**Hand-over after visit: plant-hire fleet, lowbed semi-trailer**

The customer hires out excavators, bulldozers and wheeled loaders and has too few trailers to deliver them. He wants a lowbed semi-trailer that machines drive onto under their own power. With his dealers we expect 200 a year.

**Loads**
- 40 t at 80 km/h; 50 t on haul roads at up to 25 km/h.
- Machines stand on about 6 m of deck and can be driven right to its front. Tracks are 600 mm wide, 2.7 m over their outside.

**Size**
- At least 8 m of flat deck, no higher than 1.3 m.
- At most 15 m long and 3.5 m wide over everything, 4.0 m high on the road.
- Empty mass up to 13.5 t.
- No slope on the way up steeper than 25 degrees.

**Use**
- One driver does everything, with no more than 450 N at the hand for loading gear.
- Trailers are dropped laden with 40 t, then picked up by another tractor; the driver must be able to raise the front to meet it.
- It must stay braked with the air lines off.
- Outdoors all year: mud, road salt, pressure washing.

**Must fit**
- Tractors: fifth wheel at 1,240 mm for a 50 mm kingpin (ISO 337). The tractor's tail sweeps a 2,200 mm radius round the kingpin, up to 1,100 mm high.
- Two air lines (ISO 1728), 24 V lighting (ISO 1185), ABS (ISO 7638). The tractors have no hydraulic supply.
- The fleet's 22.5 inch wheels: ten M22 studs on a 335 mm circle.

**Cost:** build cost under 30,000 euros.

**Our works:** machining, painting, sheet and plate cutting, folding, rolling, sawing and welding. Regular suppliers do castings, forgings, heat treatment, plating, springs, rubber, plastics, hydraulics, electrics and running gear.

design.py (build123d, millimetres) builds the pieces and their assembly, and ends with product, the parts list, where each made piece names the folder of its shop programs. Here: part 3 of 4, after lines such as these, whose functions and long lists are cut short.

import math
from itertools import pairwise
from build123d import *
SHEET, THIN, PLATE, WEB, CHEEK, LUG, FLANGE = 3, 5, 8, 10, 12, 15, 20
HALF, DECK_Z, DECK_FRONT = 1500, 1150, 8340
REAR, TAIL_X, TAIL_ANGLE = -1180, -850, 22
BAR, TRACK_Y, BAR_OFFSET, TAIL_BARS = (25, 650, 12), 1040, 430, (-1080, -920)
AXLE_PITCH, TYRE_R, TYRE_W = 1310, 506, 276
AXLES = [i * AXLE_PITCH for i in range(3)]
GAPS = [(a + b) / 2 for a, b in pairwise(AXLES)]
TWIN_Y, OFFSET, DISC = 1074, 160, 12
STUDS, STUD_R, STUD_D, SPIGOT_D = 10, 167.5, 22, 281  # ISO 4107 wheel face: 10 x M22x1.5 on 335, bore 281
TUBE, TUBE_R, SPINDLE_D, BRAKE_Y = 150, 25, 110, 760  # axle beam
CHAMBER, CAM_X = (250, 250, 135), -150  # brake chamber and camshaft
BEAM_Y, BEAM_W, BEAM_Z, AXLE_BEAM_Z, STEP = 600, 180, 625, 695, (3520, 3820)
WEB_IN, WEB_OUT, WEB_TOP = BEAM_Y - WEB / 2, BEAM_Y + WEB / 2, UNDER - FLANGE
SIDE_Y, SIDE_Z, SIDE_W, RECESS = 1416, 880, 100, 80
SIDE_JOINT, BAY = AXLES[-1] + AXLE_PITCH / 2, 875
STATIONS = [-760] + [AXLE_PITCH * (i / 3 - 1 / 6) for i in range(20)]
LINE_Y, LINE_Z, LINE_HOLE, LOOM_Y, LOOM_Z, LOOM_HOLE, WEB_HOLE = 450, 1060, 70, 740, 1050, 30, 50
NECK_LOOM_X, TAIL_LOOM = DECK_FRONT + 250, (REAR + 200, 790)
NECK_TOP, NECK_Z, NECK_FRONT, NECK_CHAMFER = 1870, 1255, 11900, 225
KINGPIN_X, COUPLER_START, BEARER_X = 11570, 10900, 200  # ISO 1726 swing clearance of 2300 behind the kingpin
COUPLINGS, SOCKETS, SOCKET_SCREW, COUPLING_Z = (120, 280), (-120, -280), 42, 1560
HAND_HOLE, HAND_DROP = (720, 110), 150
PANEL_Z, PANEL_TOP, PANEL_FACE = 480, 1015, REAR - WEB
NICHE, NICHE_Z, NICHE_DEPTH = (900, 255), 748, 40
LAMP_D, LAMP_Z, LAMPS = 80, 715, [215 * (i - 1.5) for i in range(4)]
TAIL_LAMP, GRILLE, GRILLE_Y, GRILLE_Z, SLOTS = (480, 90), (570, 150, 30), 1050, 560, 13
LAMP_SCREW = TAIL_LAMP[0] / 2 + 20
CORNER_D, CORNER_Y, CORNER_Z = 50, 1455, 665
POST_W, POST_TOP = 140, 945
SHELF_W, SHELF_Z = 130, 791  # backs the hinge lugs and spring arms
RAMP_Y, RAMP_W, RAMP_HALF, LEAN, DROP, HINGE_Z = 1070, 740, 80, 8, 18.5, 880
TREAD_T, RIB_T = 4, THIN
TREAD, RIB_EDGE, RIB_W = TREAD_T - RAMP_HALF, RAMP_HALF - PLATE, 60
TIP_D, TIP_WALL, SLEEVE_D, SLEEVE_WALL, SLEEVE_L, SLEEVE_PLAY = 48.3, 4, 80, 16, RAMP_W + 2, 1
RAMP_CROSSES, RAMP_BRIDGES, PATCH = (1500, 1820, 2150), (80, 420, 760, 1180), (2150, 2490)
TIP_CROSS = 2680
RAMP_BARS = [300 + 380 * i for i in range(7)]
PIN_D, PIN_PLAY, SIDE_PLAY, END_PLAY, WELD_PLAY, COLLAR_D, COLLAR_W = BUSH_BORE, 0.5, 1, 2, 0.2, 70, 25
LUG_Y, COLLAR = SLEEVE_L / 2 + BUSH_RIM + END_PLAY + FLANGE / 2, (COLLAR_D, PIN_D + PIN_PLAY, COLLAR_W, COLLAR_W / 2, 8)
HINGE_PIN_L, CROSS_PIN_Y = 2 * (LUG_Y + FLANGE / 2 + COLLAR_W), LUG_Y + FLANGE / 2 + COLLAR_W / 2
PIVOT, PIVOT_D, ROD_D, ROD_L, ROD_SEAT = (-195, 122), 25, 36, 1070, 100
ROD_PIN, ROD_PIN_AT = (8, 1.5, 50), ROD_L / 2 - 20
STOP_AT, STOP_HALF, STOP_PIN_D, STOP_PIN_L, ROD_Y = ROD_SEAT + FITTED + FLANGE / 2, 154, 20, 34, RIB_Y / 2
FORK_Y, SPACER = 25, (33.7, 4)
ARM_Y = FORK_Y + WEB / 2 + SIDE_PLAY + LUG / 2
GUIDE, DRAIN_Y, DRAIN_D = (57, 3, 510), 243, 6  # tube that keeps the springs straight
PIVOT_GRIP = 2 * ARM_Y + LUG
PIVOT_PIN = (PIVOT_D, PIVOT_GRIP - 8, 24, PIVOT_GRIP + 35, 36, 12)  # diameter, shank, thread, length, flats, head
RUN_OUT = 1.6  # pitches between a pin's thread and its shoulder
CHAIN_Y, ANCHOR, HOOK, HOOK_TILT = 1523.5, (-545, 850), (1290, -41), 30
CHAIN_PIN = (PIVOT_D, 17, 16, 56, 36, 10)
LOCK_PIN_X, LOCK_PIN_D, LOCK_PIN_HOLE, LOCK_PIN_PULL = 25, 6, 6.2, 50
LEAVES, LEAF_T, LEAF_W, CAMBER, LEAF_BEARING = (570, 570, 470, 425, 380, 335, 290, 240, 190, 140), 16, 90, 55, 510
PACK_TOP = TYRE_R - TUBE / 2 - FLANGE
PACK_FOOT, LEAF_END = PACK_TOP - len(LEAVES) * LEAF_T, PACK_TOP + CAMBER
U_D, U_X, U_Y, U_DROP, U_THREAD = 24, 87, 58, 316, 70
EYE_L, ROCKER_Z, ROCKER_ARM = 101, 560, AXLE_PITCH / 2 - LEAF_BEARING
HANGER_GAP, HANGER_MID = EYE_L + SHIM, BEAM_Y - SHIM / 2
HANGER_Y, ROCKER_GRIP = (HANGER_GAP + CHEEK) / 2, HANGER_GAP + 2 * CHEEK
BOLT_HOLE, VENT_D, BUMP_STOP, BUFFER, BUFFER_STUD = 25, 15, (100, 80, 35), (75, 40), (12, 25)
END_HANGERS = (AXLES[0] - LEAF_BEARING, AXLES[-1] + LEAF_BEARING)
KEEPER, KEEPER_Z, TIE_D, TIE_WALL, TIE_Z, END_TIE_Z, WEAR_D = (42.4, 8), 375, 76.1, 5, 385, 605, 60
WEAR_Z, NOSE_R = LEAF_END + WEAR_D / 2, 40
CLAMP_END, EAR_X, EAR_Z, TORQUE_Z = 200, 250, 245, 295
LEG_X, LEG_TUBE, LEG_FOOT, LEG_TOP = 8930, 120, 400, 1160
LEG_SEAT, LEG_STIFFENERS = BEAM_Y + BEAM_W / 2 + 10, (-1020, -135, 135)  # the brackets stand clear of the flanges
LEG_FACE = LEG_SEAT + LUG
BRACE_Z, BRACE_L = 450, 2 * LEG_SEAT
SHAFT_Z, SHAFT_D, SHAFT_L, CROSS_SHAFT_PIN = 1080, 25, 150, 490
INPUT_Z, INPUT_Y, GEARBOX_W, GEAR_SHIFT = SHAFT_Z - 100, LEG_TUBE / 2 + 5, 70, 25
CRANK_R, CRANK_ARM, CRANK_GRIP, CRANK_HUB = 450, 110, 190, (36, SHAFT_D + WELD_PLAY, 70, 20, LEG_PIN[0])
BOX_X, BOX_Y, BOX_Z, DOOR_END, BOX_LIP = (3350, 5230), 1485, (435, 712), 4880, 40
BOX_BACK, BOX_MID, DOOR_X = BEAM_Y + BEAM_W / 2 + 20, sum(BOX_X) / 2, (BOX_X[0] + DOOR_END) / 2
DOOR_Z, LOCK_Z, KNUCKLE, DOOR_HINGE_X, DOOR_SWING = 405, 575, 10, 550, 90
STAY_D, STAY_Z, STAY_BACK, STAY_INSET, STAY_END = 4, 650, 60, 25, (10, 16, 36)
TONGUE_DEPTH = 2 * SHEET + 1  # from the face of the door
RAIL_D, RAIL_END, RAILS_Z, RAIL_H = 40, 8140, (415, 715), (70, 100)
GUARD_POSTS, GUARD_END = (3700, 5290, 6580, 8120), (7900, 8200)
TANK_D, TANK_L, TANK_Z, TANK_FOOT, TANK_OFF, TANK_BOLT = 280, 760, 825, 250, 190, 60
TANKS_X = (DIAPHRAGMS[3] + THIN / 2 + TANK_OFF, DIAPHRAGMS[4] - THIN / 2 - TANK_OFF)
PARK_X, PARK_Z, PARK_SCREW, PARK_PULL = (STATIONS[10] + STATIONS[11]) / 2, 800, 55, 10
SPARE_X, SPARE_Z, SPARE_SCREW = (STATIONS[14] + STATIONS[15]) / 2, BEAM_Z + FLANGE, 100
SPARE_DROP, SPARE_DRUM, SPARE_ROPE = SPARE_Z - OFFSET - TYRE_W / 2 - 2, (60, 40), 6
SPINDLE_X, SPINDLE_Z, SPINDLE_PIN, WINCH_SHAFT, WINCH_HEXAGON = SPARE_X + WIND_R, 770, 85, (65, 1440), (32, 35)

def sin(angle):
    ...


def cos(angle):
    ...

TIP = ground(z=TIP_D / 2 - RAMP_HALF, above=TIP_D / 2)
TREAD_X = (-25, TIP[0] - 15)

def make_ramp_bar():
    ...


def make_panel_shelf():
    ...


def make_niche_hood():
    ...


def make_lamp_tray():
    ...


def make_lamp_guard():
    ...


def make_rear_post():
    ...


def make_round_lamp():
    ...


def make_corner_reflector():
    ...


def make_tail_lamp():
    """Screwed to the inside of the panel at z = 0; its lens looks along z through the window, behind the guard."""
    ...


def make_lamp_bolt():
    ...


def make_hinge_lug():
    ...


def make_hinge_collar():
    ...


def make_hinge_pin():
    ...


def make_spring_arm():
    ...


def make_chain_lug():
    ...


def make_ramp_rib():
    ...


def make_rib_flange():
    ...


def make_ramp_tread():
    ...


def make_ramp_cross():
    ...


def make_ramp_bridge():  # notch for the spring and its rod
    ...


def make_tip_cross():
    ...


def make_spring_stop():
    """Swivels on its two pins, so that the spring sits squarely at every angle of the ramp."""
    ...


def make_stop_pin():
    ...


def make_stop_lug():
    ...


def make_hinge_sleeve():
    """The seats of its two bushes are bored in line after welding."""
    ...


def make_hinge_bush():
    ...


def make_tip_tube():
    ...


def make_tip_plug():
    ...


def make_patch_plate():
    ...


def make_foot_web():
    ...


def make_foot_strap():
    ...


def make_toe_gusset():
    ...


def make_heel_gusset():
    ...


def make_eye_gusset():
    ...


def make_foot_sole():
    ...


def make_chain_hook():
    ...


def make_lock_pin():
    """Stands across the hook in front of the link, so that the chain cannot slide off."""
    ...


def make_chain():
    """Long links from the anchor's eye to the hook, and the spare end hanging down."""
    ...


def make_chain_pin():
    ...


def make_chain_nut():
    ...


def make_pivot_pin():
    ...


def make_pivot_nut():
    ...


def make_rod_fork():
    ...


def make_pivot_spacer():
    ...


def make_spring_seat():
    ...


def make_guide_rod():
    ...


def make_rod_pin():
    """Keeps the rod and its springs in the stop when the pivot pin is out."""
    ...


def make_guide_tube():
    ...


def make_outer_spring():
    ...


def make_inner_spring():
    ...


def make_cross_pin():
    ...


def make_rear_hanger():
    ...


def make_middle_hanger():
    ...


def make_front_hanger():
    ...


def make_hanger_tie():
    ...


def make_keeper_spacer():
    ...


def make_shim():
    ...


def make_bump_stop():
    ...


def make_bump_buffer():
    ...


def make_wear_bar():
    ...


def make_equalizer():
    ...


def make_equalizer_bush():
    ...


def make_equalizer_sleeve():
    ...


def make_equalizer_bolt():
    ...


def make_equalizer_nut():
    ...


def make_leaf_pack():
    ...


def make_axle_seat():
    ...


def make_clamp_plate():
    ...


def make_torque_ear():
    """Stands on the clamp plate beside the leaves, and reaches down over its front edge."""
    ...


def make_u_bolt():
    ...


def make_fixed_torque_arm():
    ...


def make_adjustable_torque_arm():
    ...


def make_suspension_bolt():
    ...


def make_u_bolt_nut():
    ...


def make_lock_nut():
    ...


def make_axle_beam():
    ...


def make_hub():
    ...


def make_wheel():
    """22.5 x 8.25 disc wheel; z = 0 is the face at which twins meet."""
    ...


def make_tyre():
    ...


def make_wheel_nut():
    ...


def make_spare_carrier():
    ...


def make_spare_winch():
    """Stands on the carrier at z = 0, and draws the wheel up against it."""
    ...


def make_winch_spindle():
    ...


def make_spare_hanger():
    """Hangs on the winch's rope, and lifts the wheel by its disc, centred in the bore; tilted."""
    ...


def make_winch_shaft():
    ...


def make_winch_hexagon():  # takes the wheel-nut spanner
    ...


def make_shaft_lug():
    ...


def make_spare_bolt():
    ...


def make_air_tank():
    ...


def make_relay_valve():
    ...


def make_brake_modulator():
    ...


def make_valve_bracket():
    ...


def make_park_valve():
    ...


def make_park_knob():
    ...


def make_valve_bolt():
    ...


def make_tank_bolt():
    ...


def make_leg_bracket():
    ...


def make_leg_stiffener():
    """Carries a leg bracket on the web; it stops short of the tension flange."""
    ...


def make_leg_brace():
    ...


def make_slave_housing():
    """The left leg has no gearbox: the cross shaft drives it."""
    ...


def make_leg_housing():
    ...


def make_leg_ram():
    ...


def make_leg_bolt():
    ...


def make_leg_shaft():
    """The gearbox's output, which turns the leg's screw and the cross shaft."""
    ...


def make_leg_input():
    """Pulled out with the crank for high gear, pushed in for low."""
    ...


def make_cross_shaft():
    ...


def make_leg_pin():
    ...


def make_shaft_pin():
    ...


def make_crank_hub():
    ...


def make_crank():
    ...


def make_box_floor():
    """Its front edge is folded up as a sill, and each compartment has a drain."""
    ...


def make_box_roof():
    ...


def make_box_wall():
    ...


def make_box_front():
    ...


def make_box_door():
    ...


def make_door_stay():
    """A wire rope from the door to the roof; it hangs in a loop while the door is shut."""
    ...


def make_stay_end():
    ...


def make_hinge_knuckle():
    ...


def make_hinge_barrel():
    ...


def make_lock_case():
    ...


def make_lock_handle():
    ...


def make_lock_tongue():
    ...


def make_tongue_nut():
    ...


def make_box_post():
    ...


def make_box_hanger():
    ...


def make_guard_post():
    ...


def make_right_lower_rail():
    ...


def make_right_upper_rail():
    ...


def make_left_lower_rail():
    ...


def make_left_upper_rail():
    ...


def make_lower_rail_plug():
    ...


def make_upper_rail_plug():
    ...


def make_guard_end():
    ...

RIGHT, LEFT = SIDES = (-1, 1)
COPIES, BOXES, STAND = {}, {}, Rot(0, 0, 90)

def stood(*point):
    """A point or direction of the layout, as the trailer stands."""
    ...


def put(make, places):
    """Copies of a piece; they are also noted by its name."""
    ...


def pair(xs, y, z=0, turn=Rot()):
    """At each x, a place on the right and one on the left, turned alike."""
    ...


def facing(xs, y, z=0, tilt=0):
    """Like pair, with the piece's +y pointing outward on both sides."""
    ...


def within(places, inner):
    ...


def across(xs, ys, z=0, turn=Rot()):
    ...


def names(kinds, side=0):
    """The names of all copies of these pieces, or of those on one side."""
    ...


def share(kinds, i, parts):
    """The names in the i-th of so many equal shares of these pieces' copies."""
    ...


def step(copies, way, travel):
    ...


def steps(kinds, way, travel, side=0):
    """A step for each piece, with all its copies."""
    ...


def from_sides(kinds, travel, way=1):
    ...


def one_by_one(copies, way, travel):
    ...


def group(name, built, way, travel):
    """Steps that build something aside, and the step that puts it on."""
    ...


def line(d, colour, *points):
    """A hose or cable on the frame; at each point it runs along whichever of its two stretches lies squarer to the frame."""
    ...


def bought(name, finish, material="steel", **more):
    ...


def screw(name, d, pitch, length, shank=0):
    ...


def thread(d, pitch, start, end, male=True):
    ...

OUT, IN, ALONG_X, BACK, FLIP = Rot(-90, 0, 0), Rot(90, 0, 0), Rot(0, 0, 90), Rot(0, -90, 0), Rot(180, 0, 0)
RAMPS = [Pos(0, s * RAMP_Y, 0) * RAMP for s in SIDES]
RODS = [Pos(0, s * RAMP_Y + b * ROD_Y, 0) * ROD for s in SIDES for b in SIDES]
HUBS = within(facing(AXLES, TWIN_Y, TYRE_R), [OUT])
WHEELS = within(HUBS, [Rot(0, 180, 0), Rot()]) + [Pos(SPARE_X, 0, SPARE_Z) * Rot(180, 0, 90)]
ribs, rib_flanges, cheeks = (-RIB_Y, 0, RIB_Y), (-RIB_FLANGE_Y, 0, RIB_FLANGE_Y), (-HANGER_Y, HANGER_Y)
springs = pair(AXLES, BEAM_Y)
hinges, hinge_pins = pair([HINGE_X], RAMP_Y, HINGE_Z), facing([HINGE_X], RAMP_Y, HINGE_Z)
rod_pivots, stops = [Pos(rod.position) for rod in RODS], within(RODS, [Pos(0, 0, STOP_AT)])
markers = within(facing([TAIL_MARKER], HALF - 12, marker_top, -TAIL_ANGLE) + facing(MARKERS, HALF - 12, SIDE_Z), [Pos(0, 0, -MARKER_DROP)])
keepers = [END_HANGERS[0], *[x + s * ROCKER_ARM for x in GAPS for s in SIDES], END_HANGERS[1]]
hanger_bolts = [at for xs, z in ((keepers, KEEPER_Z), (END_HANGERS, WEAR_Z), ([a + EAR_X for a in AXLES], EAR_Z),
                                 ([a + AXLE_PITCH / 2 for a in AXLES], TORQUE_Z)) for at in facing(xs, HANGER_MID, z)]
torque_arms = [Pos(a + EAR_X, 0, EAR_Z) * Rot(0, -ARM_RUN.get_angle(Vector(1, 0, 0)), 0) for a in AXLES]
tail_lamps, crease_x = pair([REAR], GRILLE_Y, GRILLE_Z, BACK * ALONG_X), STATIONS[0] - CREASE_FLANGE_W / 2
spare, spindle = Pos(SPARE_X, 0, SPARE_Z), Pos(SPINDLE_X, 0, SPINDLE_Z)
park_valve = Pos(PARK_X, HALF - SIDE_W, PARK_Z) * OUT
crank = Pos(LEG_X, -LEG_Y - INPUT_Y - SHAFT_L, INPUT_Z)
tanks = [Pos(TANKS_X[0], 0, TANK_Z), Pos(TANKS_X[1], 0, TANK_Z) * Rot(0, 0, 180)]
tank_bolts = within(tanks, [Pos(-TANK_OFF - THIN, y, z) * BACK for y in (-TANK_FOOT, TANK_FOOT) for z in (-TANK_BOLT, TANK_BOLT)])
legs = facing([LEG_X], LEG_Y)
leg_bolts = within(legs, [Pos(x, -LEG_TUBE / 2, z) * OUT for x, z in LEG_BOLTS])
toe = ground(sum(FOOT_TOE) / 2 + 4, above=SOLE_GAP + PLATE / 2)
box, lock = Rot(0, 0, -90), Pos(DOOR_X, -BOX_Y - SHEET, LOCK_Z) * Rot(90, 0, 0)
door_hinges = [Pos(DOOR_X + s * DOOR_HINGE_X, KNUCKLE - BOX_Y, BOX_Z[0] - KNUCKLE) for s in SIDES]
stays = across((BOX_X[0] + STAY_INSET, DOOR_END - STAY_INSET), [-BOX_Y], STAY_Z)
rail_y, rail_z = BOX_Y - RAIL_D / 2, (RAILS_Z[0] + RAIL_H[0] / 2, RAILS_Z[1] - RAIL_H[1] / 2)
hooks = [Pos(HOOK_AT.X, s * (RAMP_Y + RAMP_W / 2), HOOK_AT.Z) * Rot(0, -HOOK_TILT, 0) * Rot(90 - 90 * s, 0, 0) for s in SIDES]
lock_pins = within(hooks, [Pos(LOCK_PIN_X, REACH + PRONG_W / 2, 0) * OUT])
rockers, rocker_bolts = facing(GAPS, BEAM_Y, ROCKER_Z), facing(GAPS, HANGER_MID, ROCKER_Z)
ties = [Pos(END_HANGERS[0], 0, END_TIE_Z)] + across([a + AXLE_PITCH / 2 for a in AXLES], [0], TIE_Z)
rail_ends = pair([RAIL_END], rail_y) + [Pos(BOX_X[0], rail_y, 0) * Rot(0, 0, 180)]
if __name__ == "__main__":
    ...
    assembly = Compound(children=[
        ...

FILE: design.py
        *put(make_panel_shelf, pair([REAR + SHELF_W / 2], (SIDE_Y - PLATE / 2 + WEB_OUT) / 2, SHELF_Z)),  # Panel shelf
        *put(make_niche_hood, [Pos(PANEL_FACE - 15, 0, NICHE_Z + (NICHE[1] + LUG) / 2)]),  # Niche hood
        *put(make_lamp_tray, [Pos(REAR, 0, NICHE_Z)]),  # Lamp tray
        *put(make_lamp_guard, pair([PANEL_FACE], GRILLE_Y, GRILLE_Z)),  # Lamp guard
        *put(make_rear_post, pair([PANEL_FACE - WEB / 2], BEAM_Y, (POST_TOP + PANEL_Z) / 2)),  # Rear post
        *put(make_round_lamp, across([REAR + NICHE_DEPTH], LAMPS, LAMP_Z, BACK)),  # Round lamp
        *put(make_corner_reflector, pair([PANEL_FACE], CORNER_Y, CORNER_Z, BACK)),  # Corner reflector
        *put(make_tail_lamp, tail_lamps),  # Tail lamp
        *put(make_lamp_bolt, within(tail_lamps, across((-LAMP_SCREW, LAMP_SCREW), [0], -10, FLIP))),  # Lamp bolt
        *put(make_hinge_lug, within(hinges, pair([0], LUG_Y))),  # Hinge lug
        *put(make_hinge_collar, within(within(hinges, facing([0], LUG_Y + FLANGE / 2)), [OUT])),  # Hinge collar
        *put(make_hinge_pin, hinge_pins),  # Hinge pin
        *put(make_spring_arm, within(rod_pivots, pair([0], ARM_Y))),  # Spring arm
        *put(make_chain_lug, pair([ANCHOR[0]], HALF + LUG / 2, ANCHOR[1])),  # Chain lug
        *put(make_ramp_rib, within(RAMPS, across([0], ribs))),  # Ramp rib
        *put(make_rib_flange, within(RAMPS, across([0], rib_flanges))),  # Rib flange
        *put(make_ramp_tread, within(RAMPS, [Pos(sum(TREAD_X) / 2, 0, TREAD - TREAD_T / 2)])),  # Ramp tread
        *put(make_ramp_bar, within(RAMPS, across(RAMP_BARS, [0], -RAMP_HALF - BAR[2]))),  # Ramp bar

        *put(make_ramp_cross, within(RAMPS, pair(RAMP_CROSSES, ROD_Y, RIB_EDGE))),  # Ramp cross
        *put(make_ramp_bridge, within(RAMPS, pair(RAMP_BRIDGES, ROD_Y))),  # Ramp bridge

        *put(make_tip_cross, within(RAMPS, pair([TIP_CROSS], ROD_Y))),  # Tip cross
        *put(make_stop_lug, within(stops, pair([0], STOP_HALF + SIDE_PLAY + LUG / 2, 0, BACK))),  # Stop lug
        *put(make_spring_stop, stops),  # Spring stop
        *put(make_stop_pin, within(stops, pair([0], STOP_HALF))),  # Stop pin
        *put(make_hinge_sleeve, RAMPS),  # Hinge sleeve
        *put(make_hinge_bush, within(RAMPS, within(facing([0], SLEEVE_L / 2), [OUT]))),  # Hinge bush
        *put(make_tip_tube, within(RAMPS, [Pos(TIP[0], 0, TIP[1])])),  # Tip tube
        *put(make_tip_plug, within(RAMPS, within(facing(TIP[:1], RAMP_W / 2, TIP[1]), [OUT]))),  # Tip plug
        *put(make_patch_plate, within(RAMPS, [Pos(sum(PATCH) / 2, 0, RAMP_HALF + SHEET / 2)])),  # Patch plate
        *put(make_foot_web, within(RAMPS, across([0], rib_flanges))),  # Foot web
        *put(make_foot_strap, within(RAMPS, across([0], rib_flanges))),  # Foot strap
        *put(make_toe_gusset, within(RAMPS, across([0], rib_flanges))),  # Toe gusset
        *put(make_heel_gusset, within(RAMPS, across([0], rib_flanges[:2]))),  # Heel gusset
        *put(make_eye_gusset, within(RAMPS, across([0], rib_flanges[2:]))),  # Eye gusset
        *put(make_foot_sole, within(RAMPS, [Pos(toe[0], 0, toe[1]) * Rot(0, DROP, 0)])),  # Foot sole
        *put(make_chain_hook, hooks),  # Chain hook
        *put(make_lock_pin, lock_pins),  # Lock pin
        *put(make_chain, pair([ANCHOR[0]], CHAIN_Y, ANCHOR[1])),  # Chain
        *put(make_chain_pin, within(facing([ANCHOR[0]], HALF + LUG + CHAIN_PIN[1], ANCHOR[1]), [OUT])),  # Chain pin
        *put(make_chain_nut, within(facing([ANCHOR[0]], HALF, ANCHOR[1]), [IN])),  # Chain nut
        *put(make_pivot_pin, within(rod_pivots, [Pos(0, -PIVOT_GRIP / 2, 0) * IN])),  # Pivot pin
        *put(make_pivot_nut, within(rod_pivots, [Pos(0, PIVOT_GRIP / 2, 0) * OUT])),  # Pivot nut
        *put(make_pivot_spacer, rod_pivots),  # Pivot spacer
        *put(make_rod_fork, within(RODS, pair([0], FORK_Y))),  # Rod fork
        *put(make_spring_seat, within(RODS, [Pos(0, 0, ROD_SEAT)])),  # Spring seat
        *put(make_guide_rod, within(RODS, [Pos(0, 0, ROD_SEAT - 2 * WEB + ROD_L / 2) * OUT])),  # Guide rod
        *put(make_rod_pin, within(RODS, [Pos(0, 0, ROD_SEAT - 2 * WEB + ROD_L / 2 + ROD_PIN_AT) * ALONG_X])),  # Rod pin
        *put(make_guide_tube, within(RODS, [Pos(0, 0, ROD_SEAT + GUIDE[2] / 2) * OUT])),  # Guide tube
        *put(make_inner_spring, within(RODS, [Pos(0, 0, ROD_SEAT)])),  # Inner spring
        *put(make_outer_spring, within(RODS, [Pos(0, 0, ROD_SEAT)])),  # Outer spring
        *put(make_cross_pin, within(hinge_pins, [Pos(0, CROSS_PIN_Y, 0) * ALONG_X])),  # Cross pin
        *put(make_rear_hanger, within(pair(END_HANGERS[:1], HANGER_MID), across([0], cheeks))),  # Rear hanger
        *put(make_middle_hanger, within(pair(GAPS, HANGER_MID), across([0], cheeks))),  # Middle hanger
        *put(make_front_hanger, within(pair(END_HANGERS[1:], HANGER_MID), across([0], cheeks))),  # Front hanger
        *put(make_hanger_tie, ties),  # Hanger tie
        *put(make_keeper_spacer, pair(keepers, BEAM_Y, KEEPER_Z)),  # Keeper spacer
        *put(make_bump_stop, pair(AXLES, BEAM_Y, AXLE_BEAM_Z)),  # Bump stop
        *put(make_bump_buffer, pair(AXLES, BEAM_Y, AXLE_BEAM_Z - BUMP_STOP[2])),  # Bump buffer
        *put(make_wear_bar, within(facing(END_HANGERS, BEAM_Y, WEAR_Z), [Pos(0, -EYE_L / 2, 0) * OUT])),  # Wear bar
        *put(make_equalizer, pair(GAPS, BEAM_Y, ROCKER_Z)),  # Equalizer
        *put(make_equalizer_bush, within(within(rockers, facing([0], LEAF_W / 2)), [OUT])),  # Equalizer bush
        *put(make_equalizer_sleeve, within(rockers, [Pos(0, -EYE_L / 2, 0) * OUT])),  # Equalizer sleeve
        *put(make_equalizer_bolt, within(rocker_bolts, [Pos(0, ROCKER_GRIP / 2, 0) * OUT])),  # Equalizer bolt
        *put(make_equalizer_nut, within(rocker_bolts, [Pos(0, -ROCKER_GRIP / 2, 0) * IN])),  # Equalizer nut
        *put(make_leaf_pack, within(springs, [Pos(0, 0, PACK_TOP)])),  # Leaf pack
        *put(make_axle_seat, within(springs, [Pos(0, 0, PACK_TOP + FLANGE / 2)])),  # Axle seat
        *put(make_clamp_plate, within(springs, [Pos(0, 0, PACK_FOOT - FLANGE / 2)])),  # Clamp plate
        *put(make_torque_ear, within(pair(AXLES, HANGER_MID), across([EAR_X], cheeks, EAR_Z))),  # Torque ear
        *put(make_u_bolt, within(springs, pair([0], U_Y, TYRE_R))),  # U bolt
        *put(make_u_bolt_nut, within(springs, pair((-U_X, U_X), U_Y, PACK_FOOT - FLANGE, Rot(180, 0, 0)))),  # U bolt nut
        *put(make_fixed_torque_arm, within([Pos(0, -BEAM_Y, 0)], torque_arms)),  # Fixed torque arm
        *put(make_adjustable_torque_arm, within([Pos(0, BEAM_Y, 0)], torque_arms)),  # Adjustable torque arm
        *put(make_shim, within(rocker_bolts + hanger_bolts, [Pos(0, -EYE_L / 2, 0)])),  # Shim
        *put(make_suspension_bolt, within(hanger_bolts, [Pos(0, ROCKER_GRIP / 2, 0) * OUT])),  # Suspension bolt
        *put(make_lock_nut, within(hanger_bolts, [Pos(0, -ROCKER_GRIP / 2, 0) * IN])),  # Lock nut
        *put(make_axle_beam, across(AXLES, [0], TYRE_R)),  # Axle beam
        *put(make_hub, HUBS),  # Hub
        *put(make_wheel, WHEELS),  # Wheel
        *put(make_tyre, WHEELS),  # Tyre
        *put(make_wheel_nut, within(HUBS, [Rot(0, 0, 360 * i / STUDS) * Pos(STUD_R, 0, DISC) for i in range(STUDS)])),  # Wheel nut
        *put(make_spare_carrier, [Pos(SPARE_X, 0, SPARE_Z + FLANGE / 2)]),  # Spare carrier
        *put(make_spare_winch, [spare * Pos(0, 0, FLANGE)]),  # Spare winch
        *put(make_winch_spindle, [spindle]),  # Winch spindle
        *put(make_spare_hanger, [spare]),  # Spare hanger
        *put(make_spare_bolt, within([spare], pair([0], SPARE_SCREW, FLANGE + WEB))),  # Spare bolt
        *put(make_winch_shaft, [spindle * Pos(0, sum(WINCH_SHAFT) / 2, 0)]),  # Winch shaft
        *put(make_winch_hexagon, [spindle * Pos(0, WINCH_SHAFT[1], 0) * OUT]),  # Winch hexagon
        *put(make_shaft_lug, [spindle * Pos(0, SIDE_Y, 0)]),  # Shaft lug
        *put(make_air_tank, tanks),  # Air tank
        *put(make_relay_valve, [tanks[0] * Pos(TANK_D / 2 + 10, 0, 0) * Rot(0, 90, 0)]),  # Relay valve
        *put(make_brake_modulator, [tanks[1] * Pos(TANK_D / 2 + 10, 0, 0) * Rot(0, 90, 0)]),  # Brake modulator
        *put(make_valve_bracket, [Pos(PARK_X, HALF - SIDE_W - PLATE / 2, PARK_Z)]),  # Valve bracket
        *put(make_park_valve, [park_valve]),  # Park valve
        *put(make_park_knob, [park_valve]),  # Park knob
        *put(make_valve_bolt, [park_valve * Pos(s * PARK_SCREW, 0, CHEEK) for s in SIDES]),  # Valve bolt
        *put(make_tank_bolt, tank_bolts),  # Tank bolt
        *put(make_leg_bolt, leg_bolts),  # Leg bolt
        *put(make_leg_bracket, pair([LEG_X], LEG_FACE - LUG / 2)),  # Leg bracket
        *put(make_leg_stiffener, facing([LEG_X + x for x in LEG_STIFFENERS], 0)),  # Leg stiffener
        *put(make_leg_brace, [Pos(LEG_X, 0, BRACE_Z)]),  # Leg brace
        *put(make_leg_housing, legs[:1]),  # Leg housing
        *put(make_slave_housing, legs[1:]),  # Slave housing
        *put(make_leg_ram, legs),  # Leg ram
        *put(make_leg_shaft, within(legs, [Pos(0, 0, SHAFT_Z)])),  # Leg shaft
        *put(make_cross_shaft, [Pos(LEG_X, 0, SHAFT_Z)]),  # Cross shaft
        *put(make_leg_input, [legs[0] * Pos(0, INPUT_Y + SHAFT_L / 2, INPUT_Z)]),  # Leg input
        *put(make_crank_hub, [crank * Pos(0, 2 * CRANK_HUB[3], 0) * IN]),  # Crank hub
        *put(make_crank, [crank * Pos(0, -2, 0)]),  # Crank
        *put(make_leg_pin, within([crank * Pos(0, CRANK_HUB[3], 0), *pair([LEG_X], CROSS_SHAFT_PIN, SHAFT_Z)], [ALONG_X])),  # Leg pin
        *put(make_shaft_pin, [spindle * Pos(0, SPINDLE_PIN, 0) * ALONG_X]),  # Shaft pin
        *put(make_box_floor, [Pos(BOX_MID, 0, 0) * box]),  # Box floor
        *put(make_box_roof, [Pos(BOX_MID, 0, 0) * box]),  # Box roof
        *put(make_box_wall, [Pos(x, 0, 0) * box for x in (BOX_X[0] + SHEET / 2, DOOR_END + 4, BOX_X[1] - SHEET / 2)]),  # Box wall
        *put(make_box_front, [Pos(0, -BOX_Y - SHEET / 2, 0)]),  # Box front
        *put(make_box_door, [Pos(DOOR_X, -BOX_Y - SHEET / 2, LOCK_Z)]),  # Box door
        *put(make_door_stay, stays),  # Door stay
        *put(make_stay_end, within(stays, [OUT, Pos(0, STAY_BACK, BOX_Z[1] - SHEET - STAY_Z) * FLIP])),  # Stay end
        *put(make_hinge_knuckle, [door_hinges[0], door_hinges[1] * Rot(0, 0, 180)]),  # Hinge knuckle
        *put(make_hinge_barrel, [door_hinges[0] * Rot(90, 0, 0), door_hinges[1] * Rot(90, 0, 180)]),  # Hinge barrel
        *put(make_lock_case, [lock]),  # Lock case
        *put(make_lock_handle, [lock]),  # Lock handle
        *put(make_lock_tongue, [Pos(DOOR_X, TONGUE_DEPTH + THIN / 2 - SHEET - BOX_Y, LOCK_Z)]),  # Lock tongue
        *put(make_tongue_nut, [lock * Pos(0, 0, -TONGUE_DEPTH - THIN) * FLIP]),  # Tongue nut
        *put(make_box_post, [Pos(4230, RAIL_D - rail_y, BOX_Z[1]), Pos(BOX_X[1] - RAIL_D, 10 - rail_y, BOX_Z[1])]),  # Box post
        *put(make_box_hanger, across([STATIONS[i] + (PLATE + RAIL_D) / 2 for i in (10, 13)], [-BOX_BACK - RAIL_D / 2], BOX_Z[1])),  # Box hanger
        *put(make_guard_post, across(GUARD_POSTS[2:], [RAIL_D - rail_y], RAILS_Z[0])
             + across(GUARD_POSTS, [rail_y - RAIL_D], RAILS_Z[0])),  # Guard post
        *put(make_right_lower_rail, [Pos(BOX_X[1], -rail_y, rail_z[0])]),  # Right lower rail
        *put(make_right_upper_rail, [Pos(BOX_X[1], -rail_y, rail_z[1])]),  # Right upper rail
        *put(make_left_lower_rail, [Pos(BOX_X[0], rail_y, rail_z[0])]),  # Left lower rail
        *put(make_left_upper_rail, [Pos(BOX_X[0], rail_y, rail_z[1])]),  # Left upper rail
        *put(make_lower_rail_plug, within(rail_ends, [Pos(0, 0, rail_z[0])])),  # Lower rail plug
        *put(make_upper_rail_plug, within(rail_ends, [Pos(0, 0, rail_z[1])])),  # Upper rail plug
        *put(make_guard_end, [Pos(GUARD_END[1], s * BOX_Y, sum(RAILS_Z) / 2) * Rot(-90 * s, 0, 0) for s in SIDES]),  # Guard end
    ])

    ORANGE, BLACK, ZINC = "#c8480e paint", "black paint", "zinc steel"
    COILS, RAILS = "Inner spring, Outer spring", "Right lower rail, Right upper rail, Left lower rail, Left upper rail"
    AXLE = "16 t trailer axle with S-cam drum brakes and type 30/30 chambers"
    WHEEL = "wheel 22.5 x 8.25 with tyre 275/80R22.5"
    LEG = "landing leg: two-speed self-locking screw jack, 28 t lift and 80 t static a pair"
    HOIST = "spare-wheel rope winch with self-acting load brake and lifting plate, 150 kg"
    ROPE_WINCH, D_RING = "weld-on rope winch with ratchet and pawl", "weld-on lashing ring 22 mm with clip, LC 100 kN"
    PARK, STAY = "park valve for spring brakes, with push-pull knob and detent", "wire-rope door stay 4 x 380 with swaged weld-on ends"
    BOUGHT = {
        "Axle beam": bought(AXLE, BLACK, grams=230000),

        "Hub": bought(AXLE, "dark grey paint", "ductile iron", grams=85000, threads=[
            thread(STUD_D, 1.5, *[(STUD_R * cos(a), STUD_R * sin(a), z) for z in (0, 50)]) for a in range(0, 360, 360 // STUDS)]),
        "Wheel": bought(WHEEL, "#8a909a paint", grams=36000),
        "Tyre": bought(WHEEL, "black rubber", "rubber NR", grams=52000),

        "Wheel nut": bought("wheel nut M22x1.5 with thrust washer", "blackened steel", threads=[thread(STUD_D, 1.5, (0, 0, 0), (0, 0, 28), False)]),
        "Leaf pack": bought("ten-leaf slipper spring 90 x 16", BLACK, "spring steel"),
        "Fixed torque arm": bought("fixed torque arm with rubber bushes", BLACK),
        "Adjustable torque arm": bought("adjustable torque arm with rubber bushes", BLACK),
        "Leg housing": bought(LEG, BLACK, grams=30000),
        "Slave housing": bought(LEG, BLACK, grams=24000),
        "Leg ram": bought(LEG, BLACK, grams=18000),
        "Leg shaft": bought(LEG, ZINC),
        "Leg input": bought(LEG, ZINC),
        "Spare winch": bought(HOIST, BLACK, grams=4500),
        **{kind: bought(HOIST, ZINC) for kind in ("Winch spindle", "Spare hanger")},
        "Bump buffer": bought("rubber buffer 75 x 40 with M12 stud", "black rubber", "rubber NR", threads=[thread(12, 1.75, (0, 0, 25), (0, 0, 0))]),
        "Kingpin": bought("bolt-in kingpin 50, ISO 337", "steel", "alloy steel 42CrMo4"),
        "Kingpin screw": screw("countersunk socket screw M16x35, 10.9, with locking patch", 16, 2, 35, 9),
        "Suspension bolt": screw("hexagon bolt ISO 4014 M24x180, 10.9", 24, 3, 180, 120),
        "Equalizer bolt": screw("hexagon bolt ISO 4014 M24x180, 10.9", 24, 3, 180, 120),
        "Shim": bought("shim washer 25 x 56, 0.5 to 3 thick, chosen to fill the gap", ZINC),
        "Spare bolt": screw("serrated flange screw M16x30", 16, 2, 30),
        "Leg bolt": screw("serrated flange screw M14x25, 10.9", 14, 2, 25),
        "Tank bolt": screw("serrated flange screw M12x20", 12, 1.75, 20),
        **{kind: screw("serrated flange screw M8x20", 8, 1.25, 20) for kind in ("Socket bolt", "Lamp bolt", "Valve bolt")},
        "Air tank": bought("air reservoir 42 l, 12.5 bar, with drain valve", BLACK, grams=14000, threads=[
            thread(22, 1.5, (TANK_D / 2 - 14, 0, 0), (TANK_D / 2 + 10, 0, 0), False),
            *[thread(12, 1.75, (-TANK_OFF, y, z), (LUG - TANK_OFF, y, z), False) for y in (-TANK_FOOT, TANK_FOOT) for z in (-TANK_BOLT, TANK_BOLT)]]),
        "Relay valve": bought("relay emergency valve", "aluminium", "aluminium A380", grams=2200,
                              threads=[thread(22, 1.5, (0, 0, -18), (0, 0, 0))]),
        "Brake modulator": bought("trailer ABS relay modulator 2S/2M with control unit, 24 V", "aluminium", "aluminium A380", grams=4500,
                                  threads=[thread(22, 1.5, (0, 0, -18), (0, 0, 0))]),
        "Park valve": bought(PARK, "aluminium", "aluminium A380"),
        "Park knob": bought(PARK, "red plastic", "PA6"),
        "Air coupling": bought("bulkhead palm coupling ISO 1728", "aluminium", "aluminium A380", threads=[thread(22, 1.5, (0, 0, -30), (0, 0, 0))]),
        "Bulkhead nut": bought("bulkhead lock nut M22x1.5", ZINC, threads=[thread(22, 1.5, (0, 0, 0), (0, 0, 11), False)]),
        "Socket": bought("seven-pole socket 24 V, ISO 1185", "black plastic", "PA6"),
        "Brake socket": bought("ABS socket 24 V, ISO 7638", "black plastic", "PA6"),
        "Tail lamp": bought("rear-mounting LED stop, tail and turn lamp 24 V 8 W", "#8a1a10 plastic", "PC", grams=700),
        "Marker lamp": bought("LED side marker lamp 24 V 1 W in rubber grommet", "#e88a1a plastic", "rubber EPDM", grams=150),
        "Round lamp": bought("round LED lamp 24 V 3 W in rubber grommet", "#c9c4bc plastic", "rubber EPDM", grams=150),
        "Corner reflector": bought("round reflector in rubber grommet", "#77706a plastic", "rubber EPDM", grams=50),
        **{kind: bought(ROPE_WINCH, ORANGE, "mild steel S235") for kind in ("Lashing winch", "Winch drum", "Winch pawl")},
        "Ring clip": bought(D_RING, ORANGE, "structural steel S355"),
        "Lashing ring": bought(D_RING, ORANGE),
        "Door stay": bought(STAY, ZINC, "wire rope"),
        "Stay end": bought(STAY, ZINC, "mild steel S235"),
        "Chain": bought("long-link chain 10 mm with end eye", ORANGE),
        "Hinge knuckle": bought("weld-on barrel hinge 16 x 100", ORANGE, "mild steel S235"),
        "Hinge barrel": bought("weld-on barrel hinge 16 x 100", ORANGE, "mild steel S235"),
        "Lock case": bought("weld-on T-handle cam lock with detent", "stainless steel", "stainless steel 304"),
        "Lock handle": bought("weld-on T-handle cam lock with detent", "stainless steel", "stainless steel 304",
                              threads=[thread(8, 1.25, (0, 0, -24), (0, 0, -TONGUE_DEPTH - THIN))]),
        **{kind: bought("flanged graphite-plugged bronze bush 40 x 50 x 40", "bronze", "phosphor bronze") for kind in ("Equalizer bush", "Hinge bush")},
        "Lock pin": bought("ball-lock pin 6 x 20 on a lanyard", "stainless steel", "stainless steel 304"),
        "Hose grommet": bought("barbed rubber grommet 70", "black rubber", "rubber EPDM"),
        "Loom grommet": bought("barbed rubber grommet 30", "black rubber", "rubber EPDM"),
        "Web grommet": bought("barbed rubber grommet 50", "black rubber", "rubber EPDM"),
        "Tip plug": bought("ribbed tube plug 48.3", "#c8480e plastic", "TPE"),
        "Lower rail plug": bought("ribbed tube plug 40 x 70", "#c8480e plastic", "TPE"),
        "Upper rail plug": bought("ribbed tube plug 40 x 100", "#c8480e plastic", "TPE"),
        "Cross pin": bought("spring pin ISO 8752 8x70", "blackened steel", "spring steel"),
        "Rod pin": bought("spring pin ISO 8752 8x50", "blackened steel", "spring steel"),
        "Leg pin": bought("spring pin ISO 8752 10x40", "blackened steel", "spring steel"),
        "Shaft pin": bought("spring pin ISO 8752 6x36", "blackened steel", "spring steel"),
        **{kind: bought("full-height lock nut ISO 7040 M24, class 10", ZINC, threads=[thread(24, 3, (0, 0, 0), (0, 0, 21.5), False)])
           for kind in ("Pivot nut", "Lock nut", "Equalizer nut")},
        "U bolt nut": bought("tall collar nut DIN 6331 M24, class 10", ZINC, threads=[thread(U_D, 3, (0, 0, 0), (0, 0, 36), False)]),
        "Chain nut": {"bought": "ISO7040 M16"},
        "Tongue nut": {"bought": "ISO7040 M8"}}
    MADE = {kind: {"folder": kind.lower().replace(" ", "_"), "material": material, "finish": finish} for kinds, material, finish in [
        (", ".join(COPIES), "structural steel S355", ORANGE),
        ("Leg bracket, Leg brace, Cross shaft, Keeper spacer, Axle seat, Clamp plate, Torque ear", "structural steel S355", BLACK),
        ("Rear mud guard, Front mud guard, Marker bracket, Lamp tray, Lamp guard, Corner nose", "mild steel S235", ORANGE),
        (f"Box floor, Box roof, Box wall, Box front, Box door, Box post, Box hanger, Guard post, Guard end, {RAILS}", "mild steel S235", ORANGE),
        ("Crank, Crank hub, Winch shaft, Winch hexagon", "mild steel S235", BLACK),
        ("Lock tongue", "structural steel S355", ZINC),
        ("Load mark", "mild steel S235", "white paint"),
        ("Chain pin, Pivot pin", "steel C45", ORANGE),
        ("Equalizer sleeve", "steel C45", "steel"),
        ("Equalizer, Wear bar", "steel C45", BLACK),
        ("Hinge pin, U bolt", "alloy steel 42CrMo4", ZINC),
        (COILS, "spring steel", ORANGE)] for kind in kinds.split(", ")}
    for kind, (_, shank, d, length, *_), pitch in (("Chain pin", CHAIN_PIN, 2), ("Pivot pin", PIVOT_PIN, 3)):
        MADE[kind]["threads"] = [thread(d, pitch, (0, 0, -length), (0, 0, -shank - RUN_OUT * pitch))]

    WEBS = "Rear web, Middle web, Neck web"
    TOPS = "Rear top flange, Front top flange"
    BOTTOMS = "Rear bottom flange, Middle bottom flange, Neck flange"
    CROSSES = "Cross member, Diaphragm, Outrigger, Deep outrigger, Wheel bearer"
    SIDE_WEBS = "Rear side web, Front side web"
    STRIPS = "Tail strip, Arch strip, Front strip"
    DECK = "Tail plate, Deck plate"
    HANGERS = "Rear hanger, Middle hanger, Front hanger"
    GUSSETS = "Toe gusset, Heel gusset, Eye gusset"
    RAMP_FILL = "Ramp cross, Ramp bridge, Tip cross"
    RAMP_BACK = "Rib flange, Patch plate, Foot web, Foot strap, Foot sole"
    RAMP_PIECES = (f"Ramp tread, Ramp rib, Ramp bar, Hinge sleeve, Hinge bush, Tip tube, Tip plug, Chain hook, Stop lug, "
                   f"{RAMP_FILL}, {RAMP_BACK}, {GUSSETS}")
    ROD_PIECES = f"Spring seat, Rod fork, Guide rod, Rod pin, Guide tube, {COILS}"
    CREASE_FLANGES, WINCH_PARTS = "Diaphragm flange, Outrigger flange", "Lashing winch, Winch drum, Winch pawl"
    WELDS = {  # MAG, and submerged arc along the main beams; short seams at the ends of ribs and stiffeners are left off
        WEBS: f"{WEBS}, {TOPS}, {BOTTOMS}, {CROSSES}, {CREASE_FLANGES}, Spare carrier, Headboard, Rear panel, Panel shelf, Leg stiffener",
        TOPS: TOPS,
        "Knee flange": "Front top flange, Neck web, Leg stiffener",
        "Neck floor": "Neck web, Neck cover",
        CREASE_FLANGES: "Diaphragm, Deep outrigger",
        "Ring clip": "Front side web, Neck web",
        "Load mark": "Front side web",
        "Side ring rib, Neck ring rib": "Front side web, Deck plate, Neck web, Neck cover",
        "Knee gusset": "Neck web, Neck flange",
        "Leg bracket": "Leg brace, Leg stiffener",
        BOTTOMS: f"{BOTTOMS}, {HANGERS}, Beam doubler, Bump stop, Coupler plate",
        SIDE_WEBS: f"{SIDE_WEBS}, {CROSSES}, Side stiffener, Lashing plate, Headboard, Rear panel",
        "Rear side web": "Tail strip, Arch strip, Panel shelf",
        "Front strip": "Front side web, Valve bracket, Shaft lug",
        STRIPS: f"{STRIPS}, Side stiffener, Lashing plate, Lashing winch, Marker bracket, Corner gusset, Chain lug, Guard post, Box post",
        DECK: f"{DECK}, {TOPS}, {CROSSES}, {SIDE_WEBS}, Grip bar, Lashing plate, Neck cover, Headboard",
        "Neck web": "Neck cover, Long knee rib, Short knee rib, Neck rail, Neck stiffener, Neck bearer, Front plate",
        "Neck cover": "Front top flange, Front plate, Headboard, Neck stiffener",
        "Coupler plate": "Neck bearer, Kingpin seat, Front plate",
        "Neck bearer": "Kingpin seat",
        "Corner nose": "Headboard, Nose cheek",
        "Deep outrigger": "Rear mud guard, Front mud guard",
        "Rear panel": "Panel sill, Panel shelf, Niche hood, Lamp tray, Lamp guard, Rear post, Hinge lug, Spring arm, Corner gusset, "
                      "Rear bottom flange, Tail plate",
        "Hinge lug": "Hinge collar",
        HANGERS: "Hanger tie",
        "Axle seat": "Axle beam",
        "Clamp plate": "Torque ear",
        "Crank": "Crank hub",
        "Winch shaft": "Winch hexagon",
        "Box floor": "Box roof, Box wall, Hinge knuckle",
        "Box hanger": "Box roof, Outrigger, Deep outrigger",
        "Stay end": "Box roof, Box door",
        "Box roof": "Box wall, Box post, Box front",
        "Box wall": "Box front",
        "Box door": "Hinge barrel, Lock case",
        RAILS: "Guard post, Guard end, Box wall",
        "Ramp rib": f"Ramp tread, Rib flange, {RAMP_FILL}, Hinge sleeve, Tip tube, Chain hook",
        "Ramp tread": f"Ramp bar, {RAMP_FILL}",
        "Rib flange": f"Patch plate, Foot web, Stop lug, {GUSSETS}",
        "Foot strap": f"Foot web, Foot sole, {GUSSETS}",
        "Spring stop": "Stop pin",
        "Spring seat": "Rod fork, Guide rod, Guide tube"}
    PRESSES = {
        "Equalizer bush, Hinge bush": "Equalizer, Hinge sleeve",
        # Spring pins are drawn as squeezed into their holes
        "Cross pin": "Hinge pin, Hinge collar",
        "Rod pin": "Guide rod",
        "Leg pin": "Leg shaft, Leg input, Crank hub, Cross shaft",
        "Shaft pin": "Winch spindle, Winch shaft",
        # The lamps' grommets also have a lip behind the plate, and the plugs grip by ribs
        "Marker lamp": "Marker bracket",
        "Round lamp": "Lamp tray",
        "Corner reflector": "Rear panel",
        "Tip plug, Lower rail plug, Upper rail plug": f"Tip tube, {RAILS}",
        "Hose grommet, Loom grommet, Web grommet": f"{CROSSES}, {WEBS}, Headboard"}

    X, Y, Z = Vector(1, 0, 0), Vector(0, 1, 0), Vector(0, 0, 1)
    ALONG, BELOW = Vector(sin(LEAN), 0, cos(LEAN)), Vector(-cos(LEAN), 0, sin(LEAN))
    SIDE, SWING = {RIGHT: "right", LEFT: "left"}, 90 + LEAN + DROP

    def main_beam(s):
        # The splices of the bottom flange are welded from both faces and ground flush before doubler and webs cover them
        built = steps(BOTTOMS, Z, 1400, s) + steps("Beam doubler", -Z, 100, s) + steps(f"{WEBS}, {TOPS}, Knee flange", Z, 1400, s)
        built += [step(names("Knee gusset", s)[k::2], Y * way, 100) for k, way in enumerate(SIDES)]
        return group(f"{SIDE[s]} main beam", built, Y * s, 300)

    def side_beam(s):
        built = steps(SIDE_WEBS, Z, 400, s) + one_by_one(names(STRIPS, s), -Z, 400) + steps("Side stiffener, Lashing plate, Load mark", Y * s, 120, s)
        return group(f"{SIDE[s]} side beam", built + steps("Side ring rib", -Y * s, 100, s), Y * s, 200)

    def rear_beam():
        built = steps("Rear panel, Panel shelf, Lamp tray", X, 100) + steps("Panel sill", -Z, 100)
        built += steps("Niche hood, Lamp guard, Rear post, Hinge lug, Spring arm", -X, 350)
        built += [step(names("Hinge collar")[j::2], Y * s, 50) for j, s in enumerate(SIDES)]
        return group("rear beam", built, -X, 200)

    def toolbox():
        built = steps("Box floor, Box wall, Box roof", Z, 300) + steps("Box front", -Y, 100)
        built += [step(share("Hinge knuckle, Hinge barrel", j, 2), -Z, 100) for j in (0, 1)]
        return group("toolbox", built, -Y, 900)

    def door():
        built = [*steps("Box door", Z, 50), step(names("Lock case, Lock handle"), -Y, 50), *steps("Lock tongue, Tongue nut", Y, 50)]
        return [{"group": "door", "steps": built}, {"put": ["@door"], "path": [stood(-Z * 40), stood(-Y * 100)]}]

    def equalizer(j):
        out = Y * SIDES[j % 2]
        built = [{"put": share("Equalizer", j, 4)}, *[step(share("Equalizer bush", 2 * j + k, 8), out * s, 50) for k, s in enumerate(SIDES)]]
        built += [step(share("Equalizer sleeve", j, 4), out, 110)]
        return group(f"equalizer {j + 1}", built, -X, 450)

    def axle(i):
        built = [{"put": share("Axle beam, Hub", i, 3)}, step(share("Axle seat", i, 3), -Z, 200), step(share("Leaf pack", i, 3), -Z, 250)]
        for j in (2 * i, 2 * i + 1):
            built += group(f"clamp {j + 1}", [{"put": share("Clamp plate", j, 6)}, step(share("Torque ear", j, 6), X, 150)], -Z, 100)
        built += [step(share("U bolt", i, 3), Z, 550), step(share("U bolt nut", i, 3), -Z, 100)]
        return group(f"axle {i + 1}", built, -Z, 650)

    def spring_stop(j):
        built = [step(share(kind, 2 * j + k, 8), Y * s, 50) for kind in ("Stop pin", "Stop lug") for k, s in enumerate(SIDES)]
        return group(f"spring stop {j + 1}", [{"put": share("Spring stop", j, 4)}, *built], BELOW, 200)

    def spring_rod(j):
        built = [{"put": share("Spring seat", j, 4)}, step(share("Guide rod", j, 4), ALONG, 60), step(share("Rod fork", j, 4), -ALONG, 60)]
        built += one_by_one(share(f"Guide tube, {COILS}", j, 4), ALONG, ROD_L) + [step(share("Pivot spacer", j, 4), Y, 80)]
        return group(f"spring rod {j + 1}", built, -ALONG, 1200)

    def ramp(s):
        built = steps(f"Ramp tread, Ramp rib, {RAMP_FILL}", BELOW, 300, s) + steps("Hinge sleeve, Chain hook", Y * s, 800, s)
        built += steps("Tip tube", ALONG, 100, s) + steps(RAMP_BACK, BELOW, 450, s) + steps("Toe gusset", ALONG, 250, s)
        built += one_by_one(names("Heel gusset, Eye gusset", s), -ALONG, 250) + steps("Ramp bar", -BELOW, 100, s)
        built += spring_stop(s + 1) + spring_stop(s + 2) + [step([name], Y * way, 50) for name, way in zip(names("Hinge bush", s), SIDES)]
        built += spring_rod(s + 1) + spring_rod(s + 2) + steps("Rod pin", BELOW, 60, s)
        return group(f"{SIDE[s]} ramp", built, -X, 500)

    ORDER = [
        # The frame is welded up in its jig
        *main_beam(RIGHT), *steps("Cross member, Diaphragm, Spare carrier, Neck bearer", Y, 200), *main_beam(LEFT),
        *from_sides("Outrigger, Deep outrigger, Wheel bearer, Headboard", 200), *side_beam(RIGHT), *side_beam(LEFT),
        *steps(CREASE_FLANGES, -X, 150), *steps("Coupler plate", -Z, 100), *steps("Kingpin seat, Neck floor", Z, 750),
        *from_sides("Long knee rib, Short knee rib, Neck rail, Neck stiffener, Leg stiffener", 250), *from_sides("Neck ring rib", 100, -1),
        *[{"put": names("Leg bracket", s), "path": [stood(Y * s * 20), stood(-Z * 800)]} for s in SIDES], *steps("Leg brace", -Z, 150),
        *steps("Front plate, Corner nose", X, 250), *from_sides("Nose cheek", 100),
        *steps(HANGERS, -Z, 100), *steps("Hanger tie, Bump stop, Valve bracket, Shaft lug", -Z, 400), step(names(WINCH_PARTS), -Z, 400),
        *[step(names("Ring clip, Lashing ring", s), Y * s, 120) for s in SIDES],
        *steps("Rear mud guard, Front mud guard", -Z, 500), *rear_beam(),
        *steps("Marker bracket", -Z, 300), *from_sides("Corner gusset, Chain lug", 100),
        *one_by_one(names(DECK), Z, 300), *steps("Grip bar, Neck cover", Z, 800),
        *steps("Box hanger", -Z, 400), *toolbox(), *steps("Box post", -Y, 150), *steps("Guard post", -Z, 100),
        *steps("Right lower rail, Right upper rail", -Y, 100), *steps("Left lower rail, Left upper rail", Y, 100),
        *from_sides("Guard end", 200), *door(), {"put": names("Door stay, Stay end"), "in_place": "tied"},
        # After painting: grommets, plugs, coupling, landing gear and air tanks
        *steps("Hose grommet, Loom grommet", -X, 40), *one_by_one(names("Web grommet")[-2:], -X, 40),
        *[step(names("Web grommet", s)[:-1], Y * s, 40) for s in SIDES],
        *[{"put": share("Lower rail plug, Upper rail plug", j, 3), "path": [stood(X * 15), stood(-Y * s * 200)]} for j, s in enumerate(SIDES)],
        step(share("Lower rail plug, Upper rail plug", 2, 3), -X, 20),
        *steps("Kingpin, Kingpin screw", -Z, 150), *steps("Air coupling, Socket, Brake socket, Socket bolt", X, 120),
        {"put": names("Bulkhead nut"), "path": [stood(-X * 30), stood(-Z * HAND_DROP), stood(X * 120)]},
        step(names("Leg housing, Leg ram, Leg shaft, Leg input", RIGHT), -Y, 1000), *steps("Cross shaft", Y, 2300),
        step(names("Slave housing, Leg ram, Leg shaft", LEFT), Y, 1000), *from_sides("Leg bolt", 200),
        *group("crank", steps("Crank hub, Crank", -Y, 50), -Y, 100),
        {"put": names("Spare winch, Winch spindle"), "path": [stood(X * 150), stood(-Z * 400)]},
        {"put": names("Spare bolt"), "path": [stood(Z * 40), stood(X * 150), stood(-Z * 400)]},
        *group("winch shaft", steps("Winch shaft, Winch hexagon", Y, 50), Y, 1500),
        {"put": names("Leg pin, Shaft pin"), "path": [stood(-X * 120), stood(-Z * 600)]},
        step(names("Park valve, Park knob"), Y, 120), *steps("Valve bolt", Y, 120),
        {"group": "first tank", "steps": [{"put": ["Air tank-1"]}, *steps("Relay valve", X, 50)]},
        {"group": "second tank", "steps": [{"put": ["Air tank-2"]}, *steps("Brake modulator", -X, 50)]},
        {"put": ["@first tank"], "path": [stood(X * 65), stood(-Z * 500)]}, step(["@second tank"], -Z, 500),
        *[{"put": share("Tank bolt", j, 2), "path": [stood(X * s * 85), stood(-Z * 600)]} for j, s in enumerate(SIDES)],
        # Running gear
        *equalizer(0), *equalizer(1), *equalizer(2), *equalizer(3), step(names("Shim")[:4], -X, 450), *from_sides("Equalizer bolt", 200),
        *[{"put": names("Equalizer nut", s), "path": [stood(-Y * s * 60), stood(X * 120), stood(-Z * 500)]} for s in SIDES],
        *steps("Bump buffer", -Z, 50), *axle(0), *axle(1), *axle(2), *steps("Keeper spacer, Fixed torque arm, Adjustable torque arm", -Z, 250),
        *[step(share("Wear bar", j, 2), X * s, 260) for j, s in enumerate(SIDES)], step(names("Shim")[4:], -Z, 250),
        *from_sides("Suspension bolt", 200), *from_sides("Lock nut", 60, -1),
        *[step(share("Wheel, Tyre", j, 13), Y * SIDES[j // 2 % 2], 800) for j in range(12)], *from_sides("Wheel nut", 350),
        step(share("Wheel, Tyre", 12, 13), -Z, 400), *steps("Spare hanger", -Z, 350),
        # Lamps, ramps and chains
        *from_sides("Marker lamp", 60), *steps("Round lamp, Corner reflector", -X, 100),
        *[{"put": names(kind), "path": [stood(X * 120), stood(-Z * 300)]} for kind in ("Tail lamp", "Lamp bolt")],
        *ramp(RIGHT), *ramp(LEFT), *from_sides("Hinge pin", 900), *steps("Cross pin", -X, 200),
        *steps("Pivot pin", -Y, 130), *steps("Pivot nut", Y, 40),
        *steps("Chain", (cos(HOOK_TILT), 0, sin(HOOK_TILT)), 100), *from_sides("Chain pin", 80), *from_sides("Chain nut", 30, -1),
        *from_sides("Lock pin", LOCK_PIN_PULL), *[step(names("Tip plug")[k::2], Y * s, 30) for k, s in enumerate(SIDES)]]

    # The supply and control lines feed the relay valve, and that the modulator on the second tank and the park valve at the left side;
    # the modulator works the service brakes of each side, and the park valve fills or vents the spring chambers
    # The hoses share the valves' ports through tees, and are tied to the frame
    valve_x, modulator_x, chamber_top = TANKS_X[0] + TANK_D / 2 + 85, TANKS_X[1] - TANK_D / 2 - 135, TYRE_R + CHAMBER[2] + 95
    hoses = [line(d, colour, (NECK_FRONT + LUG - 30, y, COUPLING_Z), (COUPLER_START, y, COUPLING_Z), (DECK_FRONT + 100, LINE_Y + k, LINE_Z),
                  (STATIONS[i] - 80, LINE_Y + k, LINE_Z), end)
             for d, colour, y, k, i, end in [(12, "red", COUPLINGS[0], 0, 11, (valve_x + 50, 20, TANK_Z + 30)),
                                             (12, "yellow", COUPLINGS[1], 16, 11, (valve_x + 50, 40, TANK_Z + 30)),
                                             (12, "black", SOCKETS[1], -16, 12, (modulator_x, 30, TANK_Z + 30))]]
    hoses += [line(12, "black", (valve_x + 50, y, TANK_Z), (modulator_x, y, TANK_Z)) for y in (-15, 15)]
    hoses += [line(10, "black", (valve_x + 50, 45, PARK_Z), (PARK_X + 10, 200, PARK_Z), (PARK_X + 10, HALF - SIDE_W, PARK_Z))]
    sources = {-1: lambda s, d: [(modulator_x + 40 + d, s * 100, TANK_Z), (PARK_X, s * (130 + d), TANK_Z + 30)],
               1: lambda s, d: [(PARK_X - 10, HALF - SIDE_W, PARK_Z), (PARK_X - 10, 250, PARK_Z)]}
    hoses += [line(10, "black", *sources[k](s, d), (valve_x + d, s * 300, TANK_Z + 20 * k),
                   *[(x, s * LINE_Y + d, LINE_Z + 7 * k) for x in (SIDE_JOINT + 150, a + 560)], (a + CHAMBER[0] + 70 * k, s * CHAMBER[1], chamber_top))
              for a, d in zip(AXLES, (-12, 0, 12)) for s in SIDES for k in (-1, 1)]
    # Leads of the wheel-speed sensors in the middle axle, and the rope of the spare wheel
    hoses += [line(5, "black", (modulator_x + 70, s * 100, TANK_Z), (PARK_X, s * 160, TANK_Z + 30), (valve_x, s * 330, TANK_Z),
                   *[(x, s * LINE_Y, LINE_Z - 20) for x in (SIDE_JOINT + 150, AXLES[1] + 120)], (AXLES[1], s * LINE_Y, TYRE_R + TUBE / 2))
              for s in SIDES]
    spare_eye, rope_exit = Vector(SPARE_X, 0, SPARE_Z + 30), Vector(SPARE_X, 0, SPINDLE_Z)
    spare_rope = {"d": SPARE_ROPE, "finish": ZINC, "through": [["frame", stood(rope_exit), -Z], ["spare", stood(spare_eye), -Z]]}

    # A loom down each side, fused in the tractor, with feed and earth cores branching to each lamp
    # Each sheath with its cores is one line, and its sealed junctions and ties are left off
    looms, (tail_x, tail_z) = [], TAIL_LOOM

    for s in SIDES:
        looms += [line(12, "black", (NECK_FRONT + LUG - 30, SOCKETS[0], COUPLING_Z), (COUPLER_START, SOCKETS[0], COUPLING_Z),
                       (LEG_X + 100, s * 300, NECK_Z), *[(NECK_LOOM_X, s * (BEAM_Y + d), LOOM_Z) for d in (-60, 40)],
                       (DECK_FRONT + 60, s * LOOM_Y, LOOM_Z), (STATIONS[0] - 40, s * LOOM_Y, LOOM_Z), (tail_x, s * LOOM_Y, SIDE_Z),
                       (tail_x, s * GRILLE_Y, GRILLE_Z), (REAR + 10, s * GRILLE_Y, GRILLE_Z))]
        looms += [line(6, "black", (max(x, STATIONS[0] - 40), s * LOOM_Y, LOOM_Z), (x, y - s * 130, z), (x, y - s * 25, z))
                  for x, y, z in (marker.position for marker in markers) if s * y > 0]
        looms += [line(6, "black", (REAR + 10, s * (GRILLE_Y - 100), GRILLE_Z), (tail_x, s * (GRILLE_Y - 100), GRILLE_Z),
                       *[(tail_x, s * (BEAM_Y + d), tail_z) for d in (120, -120)], (REAR + NICHE_DEPTH + 25, y, LAMP_Z)) for y in LAMPS if s * y > 0]

    product = {
        "name": "Three-axle lowbed semi-trailer",
        "yearly": 200,
        "pieces": {kind: BOUGHT.get(kind) or MADE[kind] for kind in COPIES},
        "bodies": {
            "frame": ["Rear web-1"],
            **{f"{SIDE[s]} ramp": names(RAMP_PIECES, s) for s in SIDES},
            **{f"rod {j + 1}": share(ROD_PIECES, j, 4) for j in range(4)},
            **{f"stop {j + 1}": share("Spring stop, Stop pin", j, 4) for j in range(4)},
            **{f"{SIDE[s]} chain": names("Chain", s) for s in SIDES},
            **{f"{SIDE[s]} pin": names("Lock pin", s) for s in SIDES},
            **{f"wheel {j + 1}": share("Hub, Wheel nut, Wheel, Tyre", j, 6) for j in range(6)},
            **{f"{SIDE[s]} leg": names("Leg ram", s) for s in SIDES},
            "crank": names("Crank, Crank hub, Leg input") + ["Leg pin-1"],
            "cross shaft": names("Cross shaft, Leg shaft") + ["Leg pin-2", "Leg pin-3"],
            "spare winch": names("Winch spindle, Winch shaft, Winch hexagon, Shaft pin"),
            "spare": ["Spare hanger-1", "Wheel-13", "Tyre-13"],
            "park knob": names("Park knob"),
            **{f"{body} {j}": [name] for body, kind in (("drum", "Winch drum"), ("pawl", "Winch pawl"), ("ring", "Lashing ring"))
               for j, name in enumerate(names(kind), 1)},
            "door": names("Box door, Hinge barrel, Lock case") + names("Stay end")[::2],
            "lock": names("Lock handle, Lock tongue, Tongue nut")},
